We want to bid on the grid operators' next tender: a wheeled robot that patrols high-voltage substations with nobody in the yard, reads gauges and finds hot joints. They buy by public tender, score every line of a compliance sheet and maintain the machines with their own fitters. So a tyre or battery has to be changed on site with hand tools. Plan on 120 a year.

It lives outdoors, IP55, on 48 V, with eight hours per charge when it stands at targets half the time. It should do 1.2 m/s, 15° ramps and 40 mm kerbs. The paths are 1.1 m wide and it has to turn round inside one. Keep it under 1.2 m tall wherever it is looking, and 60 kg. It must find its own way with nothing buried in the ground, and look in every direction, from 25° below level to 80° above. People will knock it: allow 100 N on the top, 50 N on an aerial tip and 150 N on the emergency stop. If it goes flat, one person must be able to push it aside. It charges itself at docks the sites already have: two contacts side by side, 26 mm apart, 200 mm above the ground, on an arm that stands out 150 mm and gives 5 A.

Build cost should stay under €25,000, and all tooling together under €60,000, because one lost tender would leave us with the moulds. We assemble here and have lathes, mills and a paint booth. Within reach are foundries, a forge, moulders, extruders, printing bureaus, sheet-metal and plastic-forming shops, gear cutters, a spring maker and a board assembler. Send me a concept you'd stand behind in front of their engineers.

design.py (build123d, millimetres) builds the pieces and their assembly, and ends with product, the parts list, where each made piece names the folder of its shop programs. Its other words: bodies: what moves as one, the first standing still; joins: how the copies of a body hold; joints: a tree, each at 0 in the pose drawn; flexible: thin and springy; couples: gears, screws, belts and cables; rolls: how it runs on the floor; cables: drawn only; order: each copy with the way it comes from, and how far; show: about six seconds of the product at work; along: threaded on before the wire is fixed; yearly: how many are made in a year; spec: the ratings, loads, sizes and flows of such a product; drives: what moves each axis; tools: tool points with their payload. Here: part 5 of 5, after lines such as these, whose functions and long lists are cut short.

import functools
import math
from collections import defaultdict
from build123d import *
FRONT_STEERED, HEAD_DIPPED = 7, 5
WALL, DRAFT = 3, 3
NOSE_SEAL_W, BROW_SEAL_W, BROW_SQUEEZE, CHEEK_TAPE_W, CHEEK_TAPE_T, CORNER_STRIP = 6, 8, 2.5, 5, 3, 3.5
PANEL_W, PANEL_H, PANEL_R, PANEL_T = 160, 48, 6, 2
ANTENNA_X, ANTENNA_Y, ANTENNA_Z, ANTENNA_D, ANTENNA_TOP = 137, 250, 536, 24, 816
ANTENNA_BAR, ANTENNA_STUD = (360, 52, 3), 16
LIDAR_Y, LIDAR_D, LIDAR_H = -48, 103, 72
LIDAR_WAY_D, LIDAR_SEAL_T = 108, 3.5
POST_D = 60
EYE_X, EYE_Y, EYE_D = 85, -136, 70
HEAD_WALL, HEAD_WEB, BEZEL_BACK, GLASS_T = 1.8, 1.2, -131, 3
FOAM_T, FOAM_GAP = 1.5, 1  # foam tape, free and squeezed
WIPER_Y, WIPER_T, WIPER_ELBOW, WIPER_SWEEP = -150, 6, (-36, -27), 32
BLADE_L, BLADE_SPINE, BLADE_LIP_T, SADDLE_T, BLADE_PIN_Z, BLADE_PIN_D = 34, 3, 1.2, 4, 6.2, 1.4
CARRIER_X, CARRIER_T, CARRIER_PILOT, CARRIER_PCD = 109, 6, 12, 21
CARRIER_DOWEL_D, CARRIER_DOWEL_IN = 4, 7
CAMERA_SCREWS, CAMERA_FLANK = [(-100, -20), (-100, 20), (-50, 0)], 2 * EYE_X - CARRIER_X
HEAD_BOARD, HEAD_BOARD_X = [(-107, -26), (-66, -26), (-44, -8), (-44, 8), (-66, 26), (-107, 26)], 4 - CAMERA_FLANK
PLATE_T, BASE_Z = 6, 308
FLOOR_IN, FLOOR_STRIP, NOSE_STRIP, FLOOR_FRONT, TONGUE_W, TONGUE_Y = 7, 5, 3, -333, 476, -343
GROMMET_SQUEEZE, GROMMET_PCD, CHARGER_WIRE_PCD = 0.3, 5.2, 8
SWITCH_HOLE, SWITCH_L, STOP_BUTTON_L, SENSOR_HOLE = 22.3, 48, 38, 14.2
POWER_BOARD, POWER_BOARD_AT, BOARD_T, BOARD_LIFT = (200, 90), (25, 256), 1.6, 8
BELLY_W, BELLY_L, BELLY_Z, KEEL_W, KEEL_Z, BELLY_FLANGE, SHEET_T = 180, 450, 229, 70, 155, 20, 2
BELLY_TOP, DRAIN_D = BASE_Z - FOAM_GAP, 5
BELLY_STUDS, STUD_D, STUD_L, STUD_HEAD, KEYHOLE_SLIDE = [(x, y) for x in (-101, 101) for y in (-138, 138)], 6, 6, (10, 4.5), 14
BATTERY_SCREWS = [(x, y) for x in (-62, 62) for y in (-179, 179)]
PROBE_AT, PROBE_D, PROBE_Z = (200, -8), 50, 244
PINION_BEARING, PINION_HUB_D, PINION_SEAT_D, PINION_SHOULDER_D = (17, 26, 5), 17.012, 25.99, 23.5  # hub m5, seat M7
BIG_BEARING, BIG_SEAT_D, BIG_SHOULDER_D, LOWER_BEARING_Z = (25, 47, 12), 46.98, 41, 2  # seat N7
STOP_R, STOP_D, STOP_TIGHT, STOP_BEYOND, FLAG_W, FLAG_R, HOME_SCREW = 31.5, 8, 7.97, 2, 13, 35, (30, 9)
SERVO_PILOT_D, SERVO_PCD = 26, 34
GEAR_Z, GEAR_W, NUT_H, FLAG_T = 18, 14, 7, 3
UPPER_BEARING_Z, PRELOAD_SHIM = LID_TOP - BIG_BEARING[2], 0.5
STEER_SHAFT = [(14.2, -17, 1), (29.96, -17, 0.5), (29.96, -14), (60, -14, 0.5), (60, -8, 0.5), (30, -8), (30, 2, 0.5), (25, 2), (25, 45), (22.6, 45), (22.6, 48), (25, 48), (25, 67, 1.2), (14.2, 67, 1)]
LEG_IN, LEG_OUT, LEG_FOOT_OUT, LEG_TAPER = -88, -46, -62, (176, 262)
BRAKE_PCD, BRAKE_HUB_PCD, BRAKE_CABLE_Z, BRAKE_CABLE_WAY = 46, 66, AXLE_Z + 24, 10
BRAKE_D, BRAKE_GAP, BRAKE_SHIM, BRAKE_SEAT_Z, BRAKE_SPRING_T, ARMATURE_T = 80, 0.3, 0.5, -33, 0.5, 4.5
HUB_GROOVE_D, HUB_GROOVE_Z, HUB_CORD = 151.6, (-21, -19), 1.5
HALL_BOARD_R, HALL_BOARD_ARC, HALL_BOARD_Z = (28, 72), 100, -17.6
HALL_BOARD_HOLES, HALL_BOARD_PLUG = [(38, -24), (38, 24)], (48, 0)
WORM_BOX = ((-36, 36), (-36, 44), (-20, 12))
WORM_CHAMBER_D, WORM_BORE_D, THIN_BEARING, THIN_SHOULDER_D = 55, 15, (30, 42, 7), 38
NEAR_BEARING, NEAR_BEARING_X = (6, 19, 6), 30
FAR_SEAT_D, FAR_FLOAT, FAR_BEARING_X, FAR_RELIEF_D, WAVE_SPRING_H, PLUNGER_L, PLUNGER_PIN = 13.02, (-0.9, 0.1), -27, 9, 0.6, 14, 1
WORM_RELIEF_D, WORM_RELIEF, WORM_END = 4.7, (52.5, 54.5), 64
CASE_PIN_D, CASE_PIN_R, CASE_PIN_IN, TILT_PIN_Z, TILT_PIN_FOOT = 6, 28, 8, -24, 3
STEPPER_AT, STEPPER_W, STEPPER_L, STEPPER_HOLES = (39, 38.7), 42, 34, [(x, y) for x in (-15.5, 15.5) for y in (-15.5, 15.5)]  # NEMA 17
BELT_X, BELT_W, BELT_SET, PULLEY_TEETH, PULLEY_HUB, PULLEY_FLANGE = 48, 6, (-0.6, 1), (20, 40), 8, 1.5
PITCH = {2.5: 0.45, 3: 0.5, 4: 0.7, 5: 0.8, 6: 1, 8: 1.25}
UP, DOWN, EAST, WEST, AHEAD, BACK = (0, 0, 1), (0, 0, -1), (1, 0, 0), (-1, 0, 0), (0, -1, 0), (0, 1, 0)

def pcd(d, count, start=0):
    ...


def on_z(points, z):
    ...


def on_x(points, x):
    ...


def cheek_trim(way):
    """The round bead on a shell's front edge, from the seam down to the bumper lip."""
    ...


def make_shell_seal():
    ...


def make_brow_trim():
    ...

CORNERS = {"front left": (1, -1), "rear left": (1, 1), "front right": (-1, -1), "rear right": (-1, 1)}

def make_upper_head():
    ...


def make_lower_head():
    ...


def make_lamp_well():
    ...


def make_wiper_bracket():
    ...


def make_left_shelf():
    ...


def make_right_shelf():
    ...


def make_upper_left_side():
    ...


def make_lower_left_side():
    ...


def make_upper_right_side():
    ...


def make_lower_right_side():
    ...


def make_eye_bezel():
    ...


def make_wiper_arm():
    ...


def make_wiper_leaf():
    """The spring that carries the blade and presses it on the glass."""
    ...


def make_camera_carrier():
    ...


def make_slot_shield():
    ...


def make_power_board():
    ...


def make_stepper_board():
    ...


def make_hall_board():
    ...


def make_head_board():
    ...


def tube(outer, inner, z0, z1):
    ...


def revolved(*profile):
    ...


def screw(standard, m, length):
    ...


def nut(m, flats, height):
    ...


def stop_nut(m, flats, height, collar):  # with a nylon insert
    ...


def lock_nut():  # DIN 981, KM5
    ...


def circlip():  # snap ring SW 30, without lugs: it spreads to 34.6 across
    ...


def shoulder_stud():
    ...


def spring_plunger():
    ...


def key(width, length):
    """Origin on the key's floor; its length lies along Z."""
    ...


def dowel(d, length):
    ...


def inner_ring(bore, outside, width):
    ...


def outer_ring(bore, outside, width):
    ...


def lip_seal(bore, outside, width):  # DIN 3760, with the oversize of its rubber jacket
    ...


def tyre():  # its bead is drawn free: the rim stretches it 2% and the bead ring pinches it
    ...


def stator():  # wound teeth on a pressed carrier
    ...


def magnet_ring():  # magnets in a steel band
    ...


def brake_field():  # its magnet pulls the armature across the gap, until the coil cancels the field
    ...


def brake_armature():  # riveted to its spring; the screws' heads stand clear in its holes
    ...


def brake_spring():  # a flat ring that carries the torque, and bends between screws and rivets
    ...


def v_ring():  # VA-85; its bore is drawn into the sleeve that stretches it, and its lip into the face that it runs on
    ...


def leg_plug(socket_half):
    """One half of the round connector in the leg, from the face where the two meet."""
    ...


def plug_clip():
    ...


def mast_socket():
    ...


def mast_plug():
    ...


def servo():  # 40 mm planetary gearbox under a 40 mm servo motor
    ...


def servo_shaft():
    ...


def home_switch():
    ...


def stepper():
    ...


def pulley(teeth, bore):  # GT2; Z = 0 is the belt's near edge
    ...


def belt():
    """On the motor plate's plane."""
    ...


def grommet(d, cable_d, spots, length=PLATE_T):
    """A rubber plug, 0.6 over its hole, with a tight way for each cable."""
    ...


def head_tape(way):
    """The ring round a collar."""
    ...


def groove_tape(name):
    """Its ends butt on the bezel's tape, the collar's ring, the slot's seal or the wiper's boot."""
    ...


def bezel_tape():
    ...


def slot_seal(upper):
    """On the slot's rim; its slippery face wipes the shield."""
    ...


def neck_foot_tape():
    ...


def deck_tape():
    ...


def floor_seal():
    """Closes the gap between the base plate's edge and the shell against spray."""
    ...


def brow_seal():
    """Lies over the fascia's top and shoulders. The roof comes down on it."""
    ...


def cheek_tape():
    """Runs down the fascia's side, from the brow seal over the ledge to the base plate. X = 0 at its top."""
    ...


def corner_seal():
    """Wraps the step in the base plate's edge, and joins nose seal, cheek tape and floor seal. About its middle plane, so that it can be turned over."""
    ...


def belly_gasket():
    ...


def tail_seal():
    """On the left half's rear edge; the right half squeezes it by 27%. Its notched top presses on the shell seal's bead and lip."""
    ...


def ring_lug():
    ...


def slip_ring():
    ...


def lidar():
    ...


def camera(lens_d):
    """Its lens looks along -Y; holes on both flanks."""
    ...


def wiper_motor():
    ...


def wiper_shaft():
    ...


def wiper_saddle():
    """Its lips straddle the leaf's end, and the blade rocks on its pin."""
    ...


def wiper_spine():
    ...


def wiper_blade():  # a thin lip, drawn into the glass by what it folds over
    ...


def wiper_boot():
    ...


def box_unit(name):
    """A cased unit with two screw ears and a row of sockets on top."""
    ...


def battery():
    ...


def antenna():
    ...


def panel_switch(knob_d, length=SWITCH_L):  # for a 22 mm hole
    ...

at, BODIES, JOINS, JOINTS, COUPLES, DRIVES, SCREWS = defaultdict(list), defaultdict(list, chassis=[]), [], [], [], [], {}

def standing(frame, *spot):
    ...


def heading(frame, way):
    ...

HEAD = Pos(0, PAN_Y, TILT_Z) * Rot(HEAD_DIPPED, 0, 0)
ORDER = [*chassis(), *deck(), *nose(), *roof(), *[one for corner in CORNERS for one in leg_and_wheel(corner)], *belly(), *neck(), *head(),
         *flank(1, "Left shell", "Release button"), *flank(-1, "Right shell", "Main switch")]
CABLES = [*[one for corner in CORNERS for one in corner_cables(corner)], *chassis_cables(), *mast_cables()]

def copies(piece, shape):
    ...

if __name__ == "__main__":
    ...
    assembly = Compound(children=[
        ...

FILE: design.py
        *copies("Lamp well", make_lamp_well()),  # Lamp well
        *copies("Wiper bracket", make_wiper_bracket()),  # Wiper bracket
        *copies("Left shelf", make_left_shelf()),  # Left shelf
        *copies("Right shelf", make_right_shelf()),  # Right shelf
        *copies("Upper head", make_upper_head()),  # Upper head
        *copies("Lower head", make_lower_head()),  # Lower head
        *copies("Upper left side", make_upper_left_side()),  # Upper left side
        *copies("Lower left side", make_lower_left_side()),  # Lower left side
        *copies("Upper right side", make_upper_right_side()),  # Upper right side
        *copies("Lower right side", make_lower_right_side()),  # Lower right side
        *copies("Eye bezel", make_eye_bezel()),  # Eye bezel
        *copies("Wiper arm", make_wiper_arm()),  # Wiper arm
        *copies("Wiper leaf", make_wiper_leaf()),  # Wiper leaf
        *copies("Camera carrier", make_camera_carrier()),  # Camera carrier
        *copies("Slot shield", make_slot_shield()),  # Slot shield
        *copies("Power board", make_power_board()),  # Power board
        *copies("Stepper board", make_stepper_board()),  # Stepper board
        *copies("Hall board", make_hall_board()),  # Hall board
        *copies("Head board", make_head_board()),  # Head board
        *copies("Shell seal", make_shell_seal()),  # Shell seal
        *copies("Brow trim", make_brow_trim()),  # Brow trim
        *copies("Left cheek trim", cheek_trim(1)),  # Left cheek trim
        *copies("Right cheek trim", cheek_trim(-1)),  # Right cheek trim
        *copies("Tyre", tyre()),  # Tyre
        *copies("Stator", stator()),  # Stator
        *copies("Magnet ring", magnet_ring()),  # Magnet ring
        *copies("Encoder ring", tube(72, 60, 0, 2)),  # Encoder ring
        *copies("Brake field", brake_field()),  # Brake field
        *copies("Brake armature", brake_armature()),  # Brake armature
        *copies("Brake spring", brake_spring()),  # Brake spring
        *copies("Brake shim", tube(28, 20, 0, BRAKE_SHIM)),  # Brake shim
        *copies("Preload shim", tube(35, 25, 0, PRELOAD_SHIM)),  # Preload shim
        *copies("Brake seal", v_ring()),  # Brake seal
        *copies("Leg socket", leg_plug(True)),  # Leg socket
        *copies("Wheel plug", leg_plug(False)),  # Wheel plug
        *copies("Plug clip", plug_clip()),  # Plug clip
        *copies("Axle seal", lip_seal(25, 35, 7)),  # Axle seal
        *copies("Steering seal", lip_seal(30, 47, 7)),  # Steering seal
        *copies("Pan seal", lip_seal(POST_D, 72, 7)),  # Pan seal
        *copies("Axle washer", tube(30, 17, 0, 3)),  # Axle washer
        *copies("Axle nut", nut(16, 24, 8)),  # Axle nut
        *copies("Bulkhead nut", nut(16, 24, 8)),  # Bulkhead nut
        *copies("Nut M5", nut(5, 8, 4.7)),  # Nut M5
        *copies("Lock nut", lock_nut()),  # Lock nut
        *copies("Key 6x16", key(6, 16)),  # Key 6x16
        *copies("Key 4x12", key(4, 12)),  # Key 4x12
        *copies("Key 3x16", key(3, 16)),  # Key 3x16
        *copies("Dowel 5x20", dowel(5, 20)),  # Dowel 5x20
        *copies("Dowel 4x12", dowel(CARRIER_DOWEL_D, 12)),  # Dowel 4x12
        *copies("Dowel 6x16", dowel(CASE_PIN_D, 16)),  # Dowel 6x16
        *copies("Dowel 6x30", dowel(CASE_PIN_D, 30)),  # Dowel 6x30
        *copies("Circlip", circlip()),  # Circlip
        *copies("Wave spring", tube(12.7, 10.4, 0, WAVE_SPRING_H)),  # Wave spring
        *copies("Spring plunger", spring_plunger()),  # Spring plunger
        *copies("Insert M4", tube(5, 4, -6, 0)),  # Insert M4
        *copies("Bearing 6005 inner", inner_ring(*BIG_BEARING)),  # Bearing 6005 inner
        *copies("Bearing 6005 outer", outer_ring(*BIG_BEARING)),  # Bearing 6005 outer
        *copies("Bearing 7005 inner", inner_ring(*BIG_BEARING)),  # Bearing 7005 inner
        *copies("Bearing 7005 outer", outer_ring(*BIG_BEARING)),  # Bearing 7005 outer
        *copies("Bearing 6803 inner", inner_ring(*PINION_BEARING)),  # Bearing 6803 inner
        *copies("Bearing 6803 outer", outer_ring(*PINION_BEARING)),  # Bearing 6803 outer
        *copies("Bearing 6806 inner", inner_ring(*THIN_BEARING)),  # Bearing 6806 inner
        *copies("Bearing 6806 outer", outer_ring(*THIN_BEARING)),  # Bearing 6806 outer
        *copies("Bearing 126 inner", inner_ring(*NEAR_BEARING)),  # Bearing 126 inner
        *copies("Bearing 126 outer", outer_ring(*NEAR_BEARING)),  # Bearing 126 outer
        *copies("Worm spacer", tube(9, 6.1, 0, BELT_X - PULLEY_HUB - WORM_BOX[0][1])),  # Worm spacer
        *copies("Worm nut", stop_nut(6, 10, 5.2, 7)),  # Worm nut
        *copies("Bearing 686 inner", inner_ring(6, 13, 5)),  # Bearing 686 inner
        *copies("Bearing 686 outer", outer_ring(6, 13, 5)),  # Bearing 686 outer
        *copies("Steering servo", servo()),  # Steering servo
        *copies("Steering servo shaft", servo_shaft()),  # Steering servo shaft
        *copies("Home switch", home_switch()),  # Home switch
        *copies("Stepper", stepper()),  # Stepper
        *copies("Stepper shaft", tube(5, 0, -27.9, 20)),  # Stepper shaft
        *copies("Worm pulley", pulley(PULLEY_TEETH[1], 6.02)),  # Worm pulley
        *copies("Motor pulley", pulley(PULLEY_TEETH[0], 5.02)),  # Motor pulley
        *copies("Belt", belt()),  # Belt
        *copies("Home magnet", tube(4, 0, 0, 2)),  # Home magnet
        *copies("Board spacer 4", tube(6, 3.2, 0, 4)),  # Board spacer 4
        *copies("Board spacer 8", tube(6, 3.2, 0, BOARD_LIFT)),  # Board spacer 8
        *copies("Board spacer M4", tube(8, 4.3, 0, HEAD_BOARD_X + CAMERA_FLANK)),  # Board spacer M4
        *copies("Single grommet", grommet(12, 4, [(0, 0)])),  # Single grommet
        *copies("Double grommet", grommet(12, 4, pcd(GROMMET_PCD, 2))),  # Double grommet
        *copies("Triple grommet", grommet(12, 4, pcd(GROMMET_PCD, 3), PLATE_T + 2)),  # Triple grommet
        *copies("Battery grommet", grommet(20, 7, [(0, 0)])),  # Battery grommet
        *copies("Charger grommet", grommet(20, 3.5, pcd(CHARGER_WIRE_PCD, 2))),  # Charger grommet
        *copies("Brow seal", brow_seal()),  # Brow seal
        *copies("Cheek tape", cheek_tape()),  # Cheek tape
        *copies("Corner seal", corner_seal()),  # Corner seal
        *copies("Nose seal", Solid.make_box(TONGUE_W, NOSE_SEAL_W, NOSE_STRIP, Plane((-TONGUE_W / 2, 1, -NOSE_STRIP)))),  # Nose seal
        *copies("Stud M4x16", revolved((0, -16), (4, -16, 0.5), (4, 0), (0, 0))),  # Stud M4x16
        *copies("Dowel 8x24", dowel(STOP_D, 24)),  # Dowel 8x24
        *copies("Hub O-ring", Solid.make_torus((151 + HUB_CORD) / 2, HUB_CORD / 2)),  # Hub O-ring
        *copies("Floor seal", floor_seal()),  # Floor seal
        *copies("Tail seal", tail_seal()),  # Tail seal
        *copies("Belly gasket", belly_gasket()),  # Belly gasket
        *copies("Belly spacer", tube(10, 5.3, 0, FOAM_GAP)),  # Belly spacer
        *copies("Belly stud", shoulder_stud()),  # Belly stud
        *copies("Sealing washer", tube(10, 5.3, 0, 1)),  # Sealing washer
        *copies("Drain valve", revolved((3, -SHEET_T), (DRAIN_D + 0.4, -SHEET_T), (DRAIN_D + 0.4, 0), (6.6, 0), (6.6, 1), (3, 6), (0, 6), (0, 5), (3, 1))),  # Drain valve
        *copies("Deck tape", deck_tape()),  # Deck tape
        *copies("Deck spacer", tube(9, 4.3, 0, FOAM_GAP)),  # Deck spacer
        *copies("Deck washer", tube(9, 4.3, 0, 1)),  # Deck washer
        *copies("Lidar seal", tube(LIDAR_D + 2 * LIDAR_SEAL_T, LIDAR_D, 0, WALL + FOAM_GAP)),  # Lidar seal
        *copies("Neck foot tape", neck_foot_tape()),  # Neck foot tape
        *copies("Left head tape", head_tape(1)),  # Left head tape
        *copies("Right head tape", head_tape(-1)),  # Right head tape
        *copies("Face tape", groove_tape("Face")),  # Face tape
        *copies("Temple tape", groove_tape("Temple")),  # Temple tape
        *copies("Nape tape", groove_tape("Nape")),  # Nape tape
        *copies("Dome tape", groove_tape("Dome")),  # Dome tape
        *copies("Bezel tape", bezel_tape()),  # Bezel tape
        *copies("Lower slot seal", slot_seal(False)),  # Lower slot seal
        *copies("Upper slot seal", slot_seal(True)),  # Upper slot seal
        *copies("Vent patch", tube(12, 0, 0, 0.3)),  # Vent patch
        *copies("Desiccant", Solid.make_box(40, 40, 7, Plane((-20, -20, 0)))),  # Desiccant
        *copies("Wiper boot", wiper_boot()),  # Wiper boot
        *copies("Wiper washer", tube(9, 3.2, 0, 0.8)),  # Wiper washer
        *copies("Ring lug", ring_lug()),  # Ring lug
        *copies("Cable liner", tube(14, 12, STEER_SHAFT[0][1], STEER_SHAFT[-1][1])),  # Cable liner
        *copies("Slip ring", slip_ring()),  # Slip ring
        *copies("Slip ring rotor", tube(8, 0, 4.1, 36)),  # Slip ring rotor
        *copies("Mast socket", mast_socket()),  # Mast socket
        *copies("Mast plug", mast_plug()),  # Mast plug
        *copies("Lidar", lidar()),  # Lidar
        *copies("Lidar window", tube(LIDAR_D - 2, LIDAR_D - 7, 18, 54)),  # Lidar window
        *copies("Lidar screw", revolved((0, -12.7), (6.35, -12.7, 0.7), (6.35, 0), (9.5, 0), (9.5, 6.35, 0.5), (0, 6.35))),  # Lidar screw
        *copies("Zoom camera", camera(44)),  # Zoom camera
        *copies("Thermal imager", camera(46)),  # Thermal imager
        *copies("Glass window", tube(EYE_D + 4, 0, 0, GLASS_T)),  # Glass window
        *copies("Germanium window", tube(EYE_D + 4, 0, 0, GLASS_T)),  # Germanium window
        *copies("Head lamp", revolved((0, -20), (24, -20), (24, 0), (36, 0), (36, 4), (33, 4), (30, 2), (0, 2))),  # Head lamp
        *copies("Head lamp lens", revolved((0, 2), (28, 2), (28, 3), (22, 5), (12, 6.5), (0, 7))),  # Head lamp lens
        *copies("Wiper motor", wiper_motor()),  # Wiper motor
        *copies("Wiper shaft", wiper_shaft()),  # Wiper shaft
        *copies("Wiper saddle", wiper_saddle()),  # Wiper saddle
        *copies("Wiper spine", wiper_spine()),  # Wiper spine
        *copies("Wiper blade", wiper_blade()),  # Wiper blade
        *copies("Front lamp", Solid.make_box(PANEL_W - 8, PANEL_H - 6, 10, Plane((4 - PANEL_W / 2, 3 - PANEL_H / 2, -10)))),  # Front lamp
        *copies("Range sensor", revolved((0, -4), (14, -4), (14, 0), (17, 0), (17, 14), (0, 14))),  # Range sensor
        *copies("Gas probe", revolved((0, PROBE_Z - BASE_Z), (PROBE_D, PROBE_Z - BASE_Z, 5), (PROBE_D, 0), (16, 0), (16, 16), (0, 16))),  # Gas probe
        *copies("Antenna", antenna()),  # Antenna
        *copies("Stop button", panel_switch(40, STOP_BUTTON_L)),  # Stop button
        *copies("Release button", panel_switch(24)),  # Release button
        *copies("Main switch", panel_switch(28)),  # Main switch
        *copies("Switch nut", nut(22, 27, 6)),  # Switch nut
        *copies("Battery", battery()),  # Battery
        *copies("Motor drive", box_unit("Motor drive")),  # Motor drive
        *copies("Computer", box_unit("Computer")),  # Computer
        *copies("Converter 24 V", box_unit("Converter 24 V")),  # Converter 24 V
        *copies("Converter 12 V", box_unit("Converter 12 V")),  # Converter 12 V
        *copies("Inertial unit", box_unit("Inertial unit")),  # Inertial unit
        *copies("Ethernet switch", box_unit("Ethernet switch")),  # Ethernet switch
        *copies("Radio bridge", box_unit("Radio bridge")),  # Radio bridge
        *copies("Fuse block", box_unit("Fuse block")),  # Fuse block
        *copies("Contactor", box_unit("Contactor")),  # Contactor
        *copies("Safety relay", box_unit("Safety relay")),  # Safety relay
        *copies("Brake release unit", box_unit("Brake release unit")),  # Brake release unit
        *copies("Countersunk screw M3x10", screw("ISO10642", 3, 10)),  # Countersunk screw M3x10
        *copies("Countersunk screw M4x12", screw("ISO10642", 4, 12)),  # Countersunk screw M4x12
        *copies("Countersunk screw M5x30", screw("ISO10642", 5, 30)),  # Countersunk screw M5x30
        *copies("Countersunk screw M8x20", screw("ISO10642", 8, 20)),  # Countersunk screw M8x20
        *copies("Set screw M3x5", screw("ISO4026", 3, 5)),  # Set screw M3x5
        *copies("Set screw M3x10", screw("ISO4026", 3, 10)),  # Set screw M3x10
        *copies("Set screw M4x6", screw("ISO4026", 4, 6)),  # Set screw M4x6
        *copies("Cap screw M3x8", screw("ISO4762", 3, 8)),  # Cap screw M3x8
        *copies("Cap screw M3x16", screw("ISO4762", 3, 16)),  # Cap screw M3x16
        *copies("Cap screw M4x8", screw("ISO4762", 4, 8)),  # Cap screw M4x8
        *copies("Cap screw M4x12", screw("ISO4762", 4, 12)),  # Cap screw M4x12
        *copies("Cap screw M4x14", screw("ISO4762", 4, 14)),  # Cap screw M4x14
        *copies("Cap screw M4x16", screw("ISO4762", 4, 16)),  # Cap screw M4x16
        *copies("Cap screw M4x20", screw("ISO4762", 4, 20)),  # Cap screw M4x20
        *copies("Cap screw M5x16", screw("ISO4762", 5, 16)),  # Cap screw M5x16
        *copies("Cap screw M5x25", screw("ISO4762", 5, 25)),  # Cap screw M5x25
        *copies("Cap screw M6x20", screw("ISO4762", 6, 20)),  # Cap screw M6x20
        *copies("Cap screw M6x30", screw("ISO4762", 6, 30)),  # Cap screw M6x30
        *copies("Cap screw M8x20", screw("ISO4762", 8, 20)),  # Cap screw M8x20
        *copies("Button screw M2.5x4", screw("ISO7380", 2.5, 4)),  # Button screw M2.5x4
        *copies("Button screw M2.5x6", screw("ISO7380", 2.5, 6)),  # Button screw M2.5x6
        *copies("Button screw M3x6", screw("ISO7380", 3, 6)),  # Button screw M3x6
        *copies("Button screw M3x8", screw("ISO7380", 3, 8)),  # Button screw M3x8
        *copies("Button screw M3x10", screw("ISO7380", 3, 10)),  # Button screw M3x10
        *copies("Button screw M4x8", screw("ISO7380", 4, 8)),  # Button screw M4x8
        *copies("Button screw M4x10", screw("ISO7380", 4, 10)),  # Button screw M4x10
        *copies("Button screw M4x12", screw("ISO7380", 4, 12)),  # Button screw M4x12
        *copies("Button screw M4x14", screw("ISO7380", 4, 14)),  # Button screw M4x14
        *copies("Button screw M5x10", screw("ISO7380", 5, 10)),  # Button screw M5x10

        *copies("Tapping screw 2.9x9.5", screw("TAPPING", 2.9, 9.5)),  # Tapping screw 2.9x9.5
        *copies("Tapping screw 2.9x16", screw("TAPPING", 2.9, 16)),  # Tapping screw 2.9x16
        *copies("Tapping screw 3.5x16", screw("TAPPING", 3.5, 16)),  # Tapping screw 3.5x16
    ])


def unit(name, material, finish, grams, threads=()):
    return {"bought": name, "material": material, "finish": finish, "grams": grams, **({"threads": threads} if threads else {})}


def female(d, spots, way, depth, pitch=None):
    return [{"male": False, "d": d, "pitch": pitch or PITCH[d], "from": list(spot), "to": list(Vector(spot) + Vector(way) * depth)} for spot in spots]


def male(d, z0, z1, pitch):
    return [{"male": True, "d": d, "pitch": pitch, "from": [0, 0, z0], "to": [0, 0, z1]}]


ALU, SHEET, ALLOY, NYLON, SPRING_STRIP = "aluminium 6061-T6", "aluminium 5052-H32", "alloy steel 42CrMo4", "PA12", "stainless spring steel 301"
MADE = {
    "Base plate": (ALU, "aluminium"),
    "Deck plate": (ALU, "aluminium"),
    "Neck plate": (ALU, "aluminium"),
    "Pillar": (ALU, "aluminium"),
    "Neck column": (ALU, "aluminium"),
    "Short roof post": (ALU, "aluminium"),
    "Long roof post": (ALU, "aluminium"),
    "Belly side": (SHEET, "black paint"),
    "Belly front": (SHEET, "black paint"),
    "Belly back": (SHEET, "black paint"),
    "Charging block": (NYLON, "black plastic"),
    "Charging plate": ("copper", "nickel"),
    "Left shell": ("ABS", "#8c9099 paint"),
    "Right shell": ("ABS", "#8c9099 paint"),
    "Top cover": ("ABS", "white paint"),
    "Fascia": ("ABS", "#55585e paint"),
    "Front panel": ("acrylic", "#c4c4c0 plastic"),
    "Sensor pocket": (NYLON, "black plastic"),
    "Shell block": (NYLON, "white plastic"),
    "Fascia block": (NYLON, "white plastic"),
    "Brow block": (NYLON, "white plastic"),
    "Tail block": (NYLON, "white plastic"),
    "Steering case": (ALU, "black anodised"),
    "Steering lid": (ALU, "black anodised"),
    "Steering shaft": (ALLOY, "blackened steel"),  # zinc with a black passivation, like the axle
    "Steering gear": (ALLOY, "steel"),
    "Steering pinion": (ALLOY, "steel"),
    "Stop flag": ("mild steel S235", "zinc steel"),
    "Leg arm": (ALU, "black anodised"),
    "Leg": (ALU, "black anodised"),
    "Leg cover": (SHEET, "black anodised"),
    "Axle": (ALLOY, "blackened steel"),
    "Axle cap": (ALU, "black anodised"),
    "Rim": (ALU, "black anodised"),
    "Bead ring": (SHEET, "black anodised"),
    "Brake sleeve": (ALU, "black anodised"),
    "Motor cover": (ALU, "black anodised"),
    "Wheel cap": ("ASA", "white plastic"),
    "Cap insert": ("ASA", "#232b45 plastic"),
    "Worm case": (ALU, "aluminium"),
    "Worm lid": (ALU, "aluminium"),
    "Worm": (ALLOY, "steel"),
    "Worm wheel": ("phosphor bronze", "bronze"),
    "Motor plate": (SHEET, "aluminium"),
    "Pan shaft": (ALU, "black anodised"),
    "Tilt shaft": (ALU, "aluminium"),
    "Post": (ALU, "black anodised"),
    "Plug holder": (NYLON, "white plastic"),
    "Rotor arm": (NYLON, "white plastic"),
    "Slot trim": ("ASA", "#d81820 plastic"),
    "Neck cover": ("ASA", "white plastic"),
    "Outer stop pad": (NYLON, "white paint"),
    "Inner stop pad": (NYLON, "white plastic"),
    "Lamp well": (NYLON, "black plastic"),
    "Wiper bracket": (NYLON, "white plastic"),
    "Left shelf": (SHEET, "aluminium"),
    "Right shelf": (SHEET, "aluminium"),
    "Upper head": (NYLON, "#858d93 paint"),
    "Lower head": (NYLON, "#858d93 paint"),
    "Upper left side": (NYLON, "white paint"),
    "Lower left side": (NYLON, "white paint"),
    "Upper right side": (NYLON, "white paint"),
    "Lower right side": (NYLON, "white paint"),
    "Eye bezel": (NYLON, "#c8202c paint"),
    "Wiper arm": (ALU, "black anodised"),
    "Wiper leaf": (SPRING_STRIP, "blackened steel"),
    "Antenna bar": (SHEET, "aluminium"),
    "Camera carrier": (ALU, "aluminium"),
    "Slot shield": (NYLON, "#303438 plastic"),
    "Power board": ("FR4", "green plastic"),
    "Stepper board": ("FR4", "green plastic"),
    "Hall board": ("FR4", "green plastic"),
    "Head board": ("FR4", "green plastic"),
}
HUB_MOTOR, BRAKE = "frameless outer-rotor motor 48 V 200 W, 154 x 26", "power-off magnet brake 24 V 18 W, 15 N m"
SERVO, STEPPER = "servo motor 48 V 100 W with encoder and 25:1 planetary gearbox", "stepper motor NEMA 17, 24 V 1.3 A, 0.28 N m, with encoder and index"
SLIP_RING, WIPER, THIN_BEARING_NAME = "capsule slip ring 22 mm, 18 ways, 2 A", "wiper servo 24 V 0.4 N m", "ball bearing 6806-2RS, 30 x 42 x 7"
LIDAR, HEAD_LAMP, BLADE = "16-line lidar 12 V 8 W", "LED spot lamp 24 V 3 W", "wiper blade 37 long, rubber lip on an aluminium spine that rocks in its saddle"
STEERING_BEARING, LEG_CONNECTOR = "angular contact ball bearing 7005-B-2RS, 25 x 47 x 12", "keyed round connector IP67, 15 across, 3 x 15 A and 7 signal contacts"
WORM_BEARING = "self-aligning ball bearing 126, 6 x 19 x 6"
CAMERA_THREADS = [thread for way in (1, -1) for thread in female(4, on_x(CAMERA_SCREWS, way * (CARRIER_X - EYE_X)), (-way, 0, 0), 8)]
BOUGHT = {
    "Shell seal": unit("EPDM sponge edge seal, 7 mm bead, cut to length", "foam", "#c8202c rubber", 60),
    "Brow trim": unit("EPDM edge trim 8 x 9, cut to length", "rubber EPDM", "#4a4d52 rubber", 40),
    **{f"{side} cheek trim": unit(f"round EPDM edge trim 6 for a 3 mm edge, cut to length for the {side.lower()} shell", "rubber EPDM", "#4a4d52 rubber", 2.5) for side in ("Left", "Right")},
    "Tyre": unit("foam-cored tyre 260 x 70 for a 170 rim", "rubber NR", "black rubber", 1150),
    "Stator": unit(HUB_MOTOR, "steel", "copper", 1090, female(3, on_z([(-x, y) for x, y in HALL_BOARD_HOLES], HALL_BOARD_Z), UP, 8)),
    "Magnet ring": unit(HUB_MOTOR, "steel", "steel", 510),
    "Encoder ring": unit("magnetic encoder ring 72 x 60 x 2, 52 pole pairs of 4 mm", "ferrite", "black plastic", 8),
    "Brake field": unit(BRAKE, "steel", "blackened steel", 420, female(4, on_z(pcd(BRAKE_PCD, 3), LEG_FOOT_OUT), UP, 9)),
    "Brake armature": unit(BRAKE, "steel", "steel", 87),
    "Brake spring": unit(BRAKE, "spring steel", "blackened steel", 7) | {"flexible": True},
    "Brake shim": unit("shim ring 20 x 28 x 0.5, DIN 988; chosen from 0.1 to 1 for the brake's gap", "steel", "steel", 1.2),
    "Preload shim": unit("ground shim ring 25 x 35 x 0.5; chosen from 0.3 to 0.7, in steps of 0.01, for the bearings' preload", "steel", "steel", 1.8),
    "Brake seal": unit("V-ring VA-85", "rubber NBR", "black rubber", 10),
    "Leg socket": unit(LEG_CONNECTOR, "plastic", "black plastic", 8),
    "Wheel plug": unit(LEG_CONNECTOR, "plastic", "black plastic", 9),
    "Plug clip": unit("self-adhesive cable clip for 15 mm", "PA6", "black plastic", 0.8) | {"flexible": True},
    "Axle seal": unit("shaft seal 25 x 35 x 7", "rubber NBR", "black rubber", 6),
    "Steering seal": unit("shaft seal 30 x 47 x 7", "rubber NBR", "black rubber", 12),
    "Pan seal": unit("shaft seal 60 x 72 x 7", "rubber NBR", "black rubber", 16),
    "Axle washer": {"bought": "ISO7089 M16"},
    "Axle nut": {"bought": "ISO4035 M16x1.5"},
    "Bulkhead nut": {"bought": "ISO4035 M16x1.5"},
    "Nut M5": {"bought": "ISO4032 M5"},
    "Lock nut": unit("lock nut KM5, DIN 981", "steel", "steel", 28, female(25, [(0, 0, 0)], UP, NUT_H, 1.5)),
    "Key 6x16": unit("parallel key 6 x 6 x 16, DIN 6885", "steel C45", "steel", 4),
    "Key 4x12": unit("parallel key 4 x 4 x 12, DIN 6885", "steel C45", "steel", 1.4),
    "Key 3x16": unit("parallel key 3 x 3 x 16, DIN 6885", "steel C45", "steel", 1.1),
    "Dowel 5x20": {"bought": "ISO2338 5x20"},
    "Dowel 4x12": {"bought": "ISO2338 4x12"},
    "Dowel 6x16": {"bought": "ISO2338 6x16"},
    "Dowel 6x30": {"bought": "ISO2338 6x30"},
    "Circlip": unit("circlip without lugs, snap ring SW 30 x 1.5", "spring steel", "blackened steel", 2.6) | {"flexible": True},
    "Wave spring": unit("bearing preload wave washer 10.4 x 12.7, 1.3 free, 20 N at 0.6", "spring steel", "blackened steel", 0.1) | {"flexible": True},  # drawn flat
    "Spring plunger": unit("spring plunger M6 x 14 with a pin, stroke 2, 18 to 36 N", "stainless steel 304", "steel", 2, male(6, 0, -PLUNGER_L, 1)),  # its pin is drawn pressed in by half its stroke
    "Insert M4": {"bought": "INSERT M4x6"},  # knurled, and pressed in hot
    "Bearing 6005 inner": {"bought": "BEARING 6005"},  # the deep-groove bearings are the sealed 2RS kind, greased for life
    "Bearing 6005 outer": {"bought": "BEARING 6005"},
    "Bearing 7005 inner": unit(STEERING_BEARING, "bearing steel 100Cr6", "steel", 29),
    "Bearing 7005 outer": unit(STEERING_BEARING, "bearing steel 100Cr6", "steel", 48),
    "Bearing 6803 inner": {"bought": "BEARING 6803"},
    "Bearing 6803 outer": {"bought": "BEARING 6803"},
    "Bearing 6806 inner": unit(THIN_BEARING_NAME, "bearing steel 100Cr6", "steel", 9),
    "Bearing 6806 outer": unit(THIN_BEARING_NAME, "bearing steel 100Cr6", "steel", 16),
    "Bearing 126 inner": unit(WORM_BEARING, "bearing steel 100Cr6", "steel", 3),
    "Bearing 126 outer": unit(WORM_BEARING, "bearing steel 100Cr6", "steel", 6),
    "Worm spacer": unit("steel spacer ring 6.1 x 9 x 4", "steel", "steel", 1.1),
    "Worm nut": {"bought": "ISO7040 M6"},
    "Bearing 686 inner": {"bought": "BEARING 686"},
    "Bearing 686 outer": {"bought": "BEARING 686"},
    "Steering servo": unit(SERVO, "aluminium", "black paint", 790, female(4, on_z(pcd(SERVO_PCD, 4, 45), 0), UP, 8)),
    "Steering servo shaft": unit(SERVO, "steel", "steel", 24),
    "Home switch": unit("flat inductive switch 24 V", "plastic", "yellow plastic", 6),
    "Stepper": unit(STEPPER, "steel", "black paint", 230, female(3, on_z(STEPPER_HOLES, 0), DOWN, 6) + female(3, on_z(STEPPER_HOLES, -STEPPER_L), UP, 6)),
    "Stepper shaft": unit(STEPPER, "steel", "steel", 7),
    "Worm pulley": unit("GT2 pulley, 40 teeth, bore 6", "aluminium", "aluminium", 14, female(3, [(8, 0, -4.7)], WEST, 5)),
    "Motor pulley": unit("GT2 pulley, 20 teeth, bore 5", "aluminium", "aluminium", 6, female(3, [(8, 0, -4.7)], WEST, 5.5)),
    "Belt": unit("toothed belt 140-2GT-6", "rubber CR", "black rubber", 1.5),
    "Home magnet": {"bought": "MAGNET 4x2"},
    "Board spacer 4": unit("nylon spacer 6 x 3.2 x 4", "PA6", "white plastic", 0.1),
    "Board spacer 8": unit("nylon spacer 6 x 3.2 x 8", "PA6", "white plastic", 0.2),
    "Board spacer M4": unit("nylon spacer 8 x 4.3 x 4", "PA6", "white plastic", 0.2),
    "Single grommet": unit("slit grommet for a 12 mm hole and one 4 mm cable", "rubber EPDM", "black rubber", 1),
    "Double grommet": unit("slit grommet for a 12 mm hole and two 4 mm cables", "rubber EPDM", "black rubber", 0.9),
    "Triple grommet": unit("slit grommet for a 12 mm hole and three 4 mm cables", "rubber EPDM", "black rubber", 0.8),
    "Battery grommet": unit("slit grommet for a 20 mm hole and one 7 mm cable", "rubber EPDM", "black rubber", 2.6),
    "Charger grommet": unit("slit grommet for a 20 mm hole and two 3.5 mm wires", "rubber EPDM", "black rubber", 2.9),
    "Brow seal": unit("soft EPDM sponge strip 8 x 9.5, self-adhesive, cut to length and skived to 3 at its ends", "foam", "black rubber", 5),
    "Cheek tape": unit("EPDM sponge tape 5 x 3, self-adhesive, cut to length", "foam", "black rubber", 0.3),
    "Corner seal": unit("EPDM sponge strip 9 x 3.5, self-adhesive, cut to length", "foam", "black rubber", 0.1),
    "Stud M4x16": {"bought": "ROD M4x16", "material": "stainless steel 304"},
    "Nose seal": unit("EPDM sponge strip 6 x 3, self-adhesive, cut to length", "foam", "black rubber", 1.5),
    "Dowel 8x24": {"bought": "ISO2338 8x24"},
    "Hub O-ring": {"bought": "ORING 151x1.5"},
    "Floor seal": unit("EPDM sponge strip 5 x 6, self-adhesive, cut to length", "foam", "black rubber", 12),
    "Tail seal": unit("EPDM sponge strip 5.5 x 5.5, self-adhesive, cut to length", "foam", "#8c9099 rubber", 0.5),
    "Belly gasket": unit("EPDM sponge sheet 1.5, self-adhesive, cut to a frame", "foam", "black rubber", 5),
    "Belly spacer": unit("shim washer 5.3 x 10 x 1", "stainless steel 304", "steel", 0.4),
    "Belly stud": unit("shoulder screw 6 x 6, M5", "stainless steel 304", "steel", 5, male(5, -STUD_L, -STUD_L - 8, 0.8)),
    "Sealing washer": unit("aluminium sealing washer 5.3 x 10 x 1", "aluminium", "aluminium", 0.2),
    "Drain valve": unit("duckbill drain valve for a 5 mm hole", "rubber EPDM", "black rubber", 0.1),
    "Deck tape": unit("EPDM sponge tape 8 x 1.5, self-adhesive, cut to length", "foam", "black rubber", 2),
    "Deck spacer": unit("shim washer 4.3 x 9 x 1", "stainless steel 304", "steel", 0.4),
    "Deck washer": unit("nylon sealing washer 4.3 x 9 x 1", "PA6", "white plastic", 0.1),
    "Lidar seal": unit("EPDM sponge strip 3.5 x 4, self-adhesive, cut to length", "foam", "black rubber", 0.8),
    "Neck foot tape": unit("EPDM sponge tape 3 x 1.5, self-adhesive, cut to length", "foam", "black rubber", 0.1),
    **{f"{side} head tape": unit(f"soft EPDM sponge strip 6 x 5, self-adhesive, joined to a ring for the {side.lower()} collar", "foam", "#858d93 rubber", 2.7) for side in ("Left", "Right")},
    **{f"{where} tape": unit(f"soft EPDM sponge cord 3 x 4 for the {where.lower()}'s groove, cut to length", "foam", "black rubber", grams)
       for where, grams in (("Face", 0.1), ("Temple", 0.1), ("Nape", 0.2), ("Dome", 0.5))},
    "Bezel tape": unit("EPDM sponge tape 4 x 3, self-adhesive, cut to length", "foam", "black rubber", 0.6),
    "Lower slot seal": unit("PTFE-faced sponge strip 4 x 3.5, self-adhesive, the long piece", "foam", "black rubber", 1.7),
    "Upper slot seal": unit("PTFE-faced sponge strip 4 x 3.5, self-adhesive, the short piece", "foam", "black rubber", 0.5),
    "Vent patch": unit("self-adhesive vent, a membrane on a PET carrier, 12 across", "PET", "white plastic", 0.1),
    "Desiccant": unit("self-adhesive silica gel sachet 10 g", "plastic", "white plastic", 11),
    "Wiper boot": unit("wiper spindle grommet for an 8 mm shaft and a 6 mm wall", "rubber EPDM", "black rubber", 2),
    "Wiper washer": unit("wide washer 3.2 x 9 x 0.8, DIN 9021", "stainless steel 304", "steel", 0.4),
    "Ring lug": unit("crimp ring lug M5 for 1.5 mm2", "copper", "tin", 1.5),
    "Cable liner": unit("nylon tube 14 x 12 as a cable bush, cut to length", "PA6", "black plastic", 3.9),
    "Slip ring": unit(SLIP_RING, "plastic", "black plastic", 30),
    "Slip ring rotor": unit(SLIP_RING, "plastic", "black plastic", 6),
    "Mast socket": unit("keyed blind-mate socket, 16 ways, 2 A, for a 23 mm hole", "plastic", "black plastic", 12),
    "Mast plug": unit("keyed blind-mate plug, 16 ways, 2 A, for a 20 mm hole", "plastic", "black plastic", 10),
    "Lidar window": unit(LIDAR, "PC", "#16241a plastic", 26),
    "Lidar": unit(LIDAR, "aluminium", "#8f969a paint", 800, female(6.35, [(0, 0, 0)], UP, 8, 1.27)),
    "Lidar screw": unit("cap screw 1/4-20 x 1/2", "stainless steel 304", "steel", 6, male(6.35, 0, -12.7, 1.27)),
    "Zoom camera": unit("30x zoom network camera block, 1080p, 12 V 5 W", "aluminium", "black paint", 300, CAMERA_THREADS),
    "Thermal imager": unit("thermal imager 640 x 512 with Ethernet, 12 V 3 W", "aluminium", "black paint", 340, CAMERA_THREADS),
    "Glass window": unit("coated glass window 74 x 3", "glass", "#22282a glass", 32),
    "Germanium window": unit("coated germanium window 74 x 3", "germanium", "#33352f glass", 69),
    "Head lamp": unit(HEAD_LAMP, "aluminium", "black paint", 30),
    "Head lamp lens": unit(HEAD_LAMP, "glass", "chrome", 4),
    "Wiper motor": unit(WIPER, "plastic", "black plastic", 32),
    "Wiper shaft": unit(WIPER, "stainless steel 304", "steel", 5, female(3, [(0, WIPER_Y - WIPER_T + 0.4, 0)], BACK, 7.6)),
    "Wiper saddle": unit(BLADE, "aluminium", "black anodised", 0.9, female(2.5, [(0, 0, 0)], UP, SADDLE_T)),
    "Wiper spine": unit(BLADE, "aluminium", "black anodised", 0.9),
    "Wiper blade": unit(BLADE, "rubber EPDM", "black rubber", 0.2),
    "Front lamp": unit("LED light bar 12 V 6 W", "plastic", "white plastic", 60),
    "Range sensor": unit("ultrasonic range sensor 12 V", "plastic", "black plastic", 10),
    "Gas probe": unit("gas, climate and noise probe 12 V", "plastic", "black plastic", 110, male(16, 0, 16, 1.5)),
    "Antenna": unit("glass-fibre rod antenna 5.8 GHz with sealed bulkhead", "glass fibre", "#c9d2cc plastic", 110, male(16, 0, -ANTENNA_STUD, 1.5)),
    "Stop button": unit("emergency stop button 22 mm, 3 NC, 24 V", "plastic", "red plastic", 55, male(22, 0, -14, 1)),
    "Release button": unit("key-operated push button 22 mm, spring return, 1 NO, 24 V", "plastic", "black plastic", 50, male(22, 0, -14, 1)),
    "Main switch": unit("main switch 22 mm, 60 V 32 A", "plastic", "black plastic", 55, male(22, 0, -14, 1)),
    "Switch nut": unit("panel nut M22 x 1", "PA6", "black plastic", 2, female(22, [(0, 0, 0)], UP, 6, 1)),
    "Battery": unit("lithium battery 48 V 30 Ah with protection board, fuse and thermistor", "plastic", "blue plastic", 6900, female(5, on_z(BATTERY_SCREWS, 0), UP, 8)),
    "Motor drive": unit("two-channel servo drive 48 V 2 x 15 A, CAN", "aluminium", "black paint", 260),
    "Computer": unit("fanless computer 24 V 30 W", "aluminium", "aluminium", 1200),
    "Converter 24 V": unit("DC/DC converter 48 V to 24 V 8 A", "aluminium", "aluminium", 250),
    "Converter 12 V": unit("DC/DC converter 48 V to 12 V 6 A", "aluminium", "aluminium", 200),
    "Inertial unit": unit("inertial measuring unit 12 V", "aluminium", "orange plastic", 40),
    "Ethernet switch": unit("five-port Ethernet switch 12 V, with a power feed of its own to each port", "aluminium", "dark grey paint", 150),
    "Radio bridge": unit("wireless bridge 5.8 GHz 12 V 6 W", "aluminium", "grey paint", 160),
    "Fuse block": unit("blade fuse block 32 V, two sections of six ways, with fuses of 1 to 4 A", "plastic", "black plastic", 110),
    "Contactor": unit("DC contactor 60 V 50 A with a mirror contact, 24 V coil", "aluminium", "black plastic", 130),
    "Safety relay": unit("two-channel safety relay 24 V with a feedback loop, four 6 A contacts, with terminals", "aluminium", "yellow plastic", 140),
    "Brake release unit": unit("backup supply 24 V 4 A, 1.3 Ah, with charger and protection, live only while its enable loop is closed", "aluminium", "grey paint", 380),
    # The machine screws go in with medium thread-locker
    **{name: {"bought": f"{standard} {name.split()[-1]}", "material": "stainless steel 304"} for name, (standard, _, _) in SCREWS.items()},
}
PLANNED_THREADS = {"Axle": male(16, -89, -116, 1.5), "Axle cap": female(16, [(0, 0, -100)], DOWN, 17, 1.5), "Steering shaft": male(25, 48, 67, 1.5),
                   "Worm": male(6, WORM_RELIEF[1], WORM_END, 1)}


def steer(angle):
    """The four steering angles: 0 drives straight on, 45 turns on the spot, 90 goes sideways."""
    return {f"{corner} steering": sx * sy * angle - FRONT_STEERED * (sy < 0) for corner, (sx, sy) in CORNERS.items()}


product = {
    "name": "Substation inspection robot",
    "yearly": 120,
    "pieces": {**{name: {"folder": name.lower().replace(" ", "_"), "material": material, "finish": finish, **({"threads": PLANNED_THREADS[name]} if name in PLANNED_THREADS else {}),
                         **({"flexible": True} if material == SPRING_STRIP else {})}
                  for name, (material, finish) in MADE.items()}, **BOUGHT},
    "bodies": dict(BODIES),
    "joins": JOINS,
    "joints": JOINTS,
    "couples": COUPLES,
    "drives": DRIVES,
    "rolls": {"along": heading(Pos(), AHEAD), "wheels": [[f"{corner} wheel", f"Tyre-{k + 1}"] for k, corner in enumerate(CORNERS)]},
    "tools": [{"on": "Zoom camera-1", "at": standing(HEAD, -EYE_X, EYE_Y, 0), "payload_kg": 0}],  # it carries nothing but its own cameras
    # Rails
    #   48 V: battery (30 Ah, 40 A peak), 7 mm red cable to the power board, 30 A fuse, main switch and back by a 7 mm cable.
    #   The dock feeds it with 5 A, by two 3.5 mm wires, through a 10 A fuse, the charge relay, two diodes and the main switch. The plates are dead until the monitor sees the dock's voltage.
    #   The robot draws about 90 W at rest and 195 W under way, so 85% of a charge lasts 8.5 hours at half the time under way.
    #   48 V motors: through two contactors in series (50 A, 7 mm cables), then a 10 A fuse and a 5 mm red cable (2 x 1.5 mm2) to each of the four drives.
    #     The first closes without load; the power board fills the drives through 10 ohm (5.5 A) and then lets the second close. The monitor reads the volts behind each.
    #   24 V, 8 A: converter (4 mm red cable, 6.3 A fuse), 5 mm blue cable to the fuse block; from there blue cables to the computer (3 A fuse), the brake release unit's charger (2 A) and the safety relay.
    #   24 V stopped: each of the relay's four contacts has its own fuse and core in the 6 mm blue cable. They feed the coils of both contactors and the precharge relay (2 A fuse, shared with the relay itself; yellow cables),
    #     the brakes (3 A on a 4 A fuse; violet chain to the drives), pan (0.7 A on a 2 A fuse), and tilt, wiper and head lamp (1.2 A on a 2 A fuse; violet cables up the neck).
    #   12 V, 6 A: converter (4 mm red cable, 6.3 A fuse), 5 mm blue cable to the fuse block; from there blue cables to the front lamp (1 A fuse), to the Ethernet switch with lidar and radio (3 A),
    #     and to the switch's two camera ports (1 A each). Its green cables carry data and 12 V. No way of the slip ring or the mast plug is fused above its 2 A.
    # Drivers and inputs
    #   wheel motor (12 A peak), its Hall board and encoder: channel 1 of the corner's drive, 15 A. Three 1 mm2 phases and seven signal cores make the 7.5 mm lead through the axle to the plug in the leg;
    #     from there an 8 mm torsion cable of twelve cores (180 degrees a metre) passes the steering shaft, its contacts clicked into the drive's plug after threading.
    #   wheel brake (24 V 0.75 A): the drive's brake output, by two cores of that cable, which go on from the leg's socket as a 3 mm blue lead.
    #   brake release: with the main switch off, the backup supply lifts the four brakes, by a 4 mm blue chain and a diode at each brake output, only as long as the key button is held.
    #     Its enable loop also runs through the third contact of both stop buttons (3 mm yellow cable to the relay's terminals), so letting go or pressing a stop closes the brakes.
    #   steering servo (8 A peak) and encoder: channel 2, 15 A; 6 mm orange cable. Home switch: the drive's input; 2.5 mm grey cable.
    #   pan and tilt steppers (1.3 A): a stepper board on each, 2 A. Its Hall latch finds home to a turn of the motor, and the encoder's index to one count. The tilt's cable passes slip ring and mast plug.
    #   head lamp (0.13 A) and wiper servo (0.4 A): the head board, on a violet cable that goes on from the tilt board's plug and coils round the tilt shaft; two and three 1.5 mm wires.
    #   stop buttons, on the neck's back and front: in series in both channels of the safety relay, 4 mm yellow cables. Either takes the power from all eleven drives, and the brakes close; computer, lidar and cameras stay on.
    #     The mirror contacts of both contactors lie in the relay's feedback loop (yellow cables): if one welds, the other still opens, and the relay will not reset.
    #   CAN runs in the violet cables from the computer through the four drives and the relay's terminals to the mast. Battery monitor on the power board: CAN, 3 mm violet cable.
    #   four range sensors, gas probe, inertial unit: the computer's powered serial ports, 3 mm grey cables. Antennas: the radio bridge, 4 mm coaxial cables.
    "cables": CABLES,
    "order": ORDER,
    "show": [
        {"move": {**steer(0), "roll": 500}, "seconds": 1.4},
        {"move": {"pan": 70, "tilt": 50}, "seconds": 1.1},
        {"move": {"wiper": WIPER_SWEEP}, "seconds": 0.4},
        {"move": {"wiper": 0}, "seconds": 0.4},
        {"move": {**steer(45), "pan": -70, "tilt": -15}, "seconds": 1.4},
        {"move": {**steer(90), "pan": 0, "tilt": 0}, "seconds": 0.9},
        {"move": steer(0), "seconds": 1},
    ],
    "spec": {"grams": 60000, "volts": 48, "run_hours": 8, "ip": 55,
             "loads": [{"joint": "front left steering", "newton_metres": 25}, {"on": "Antenna-1", "newtons": 50, "way": heading(Pos(), BACK), "at": standing(Pos(), -ANTENNA_X, ANTENNA_Y, ANTENNA_TOP)},
                       {"on": "Stop button-1", "newtons": 150, "way": heading(Pos(), AHEAD)}, {"on": "Stop button-2", "newtons": 150, "way": heading(Pos(), BACK)}, {"on": "Upper head-1", "newtons": 100, "way": heading(Pos(), BACK)}]},
}
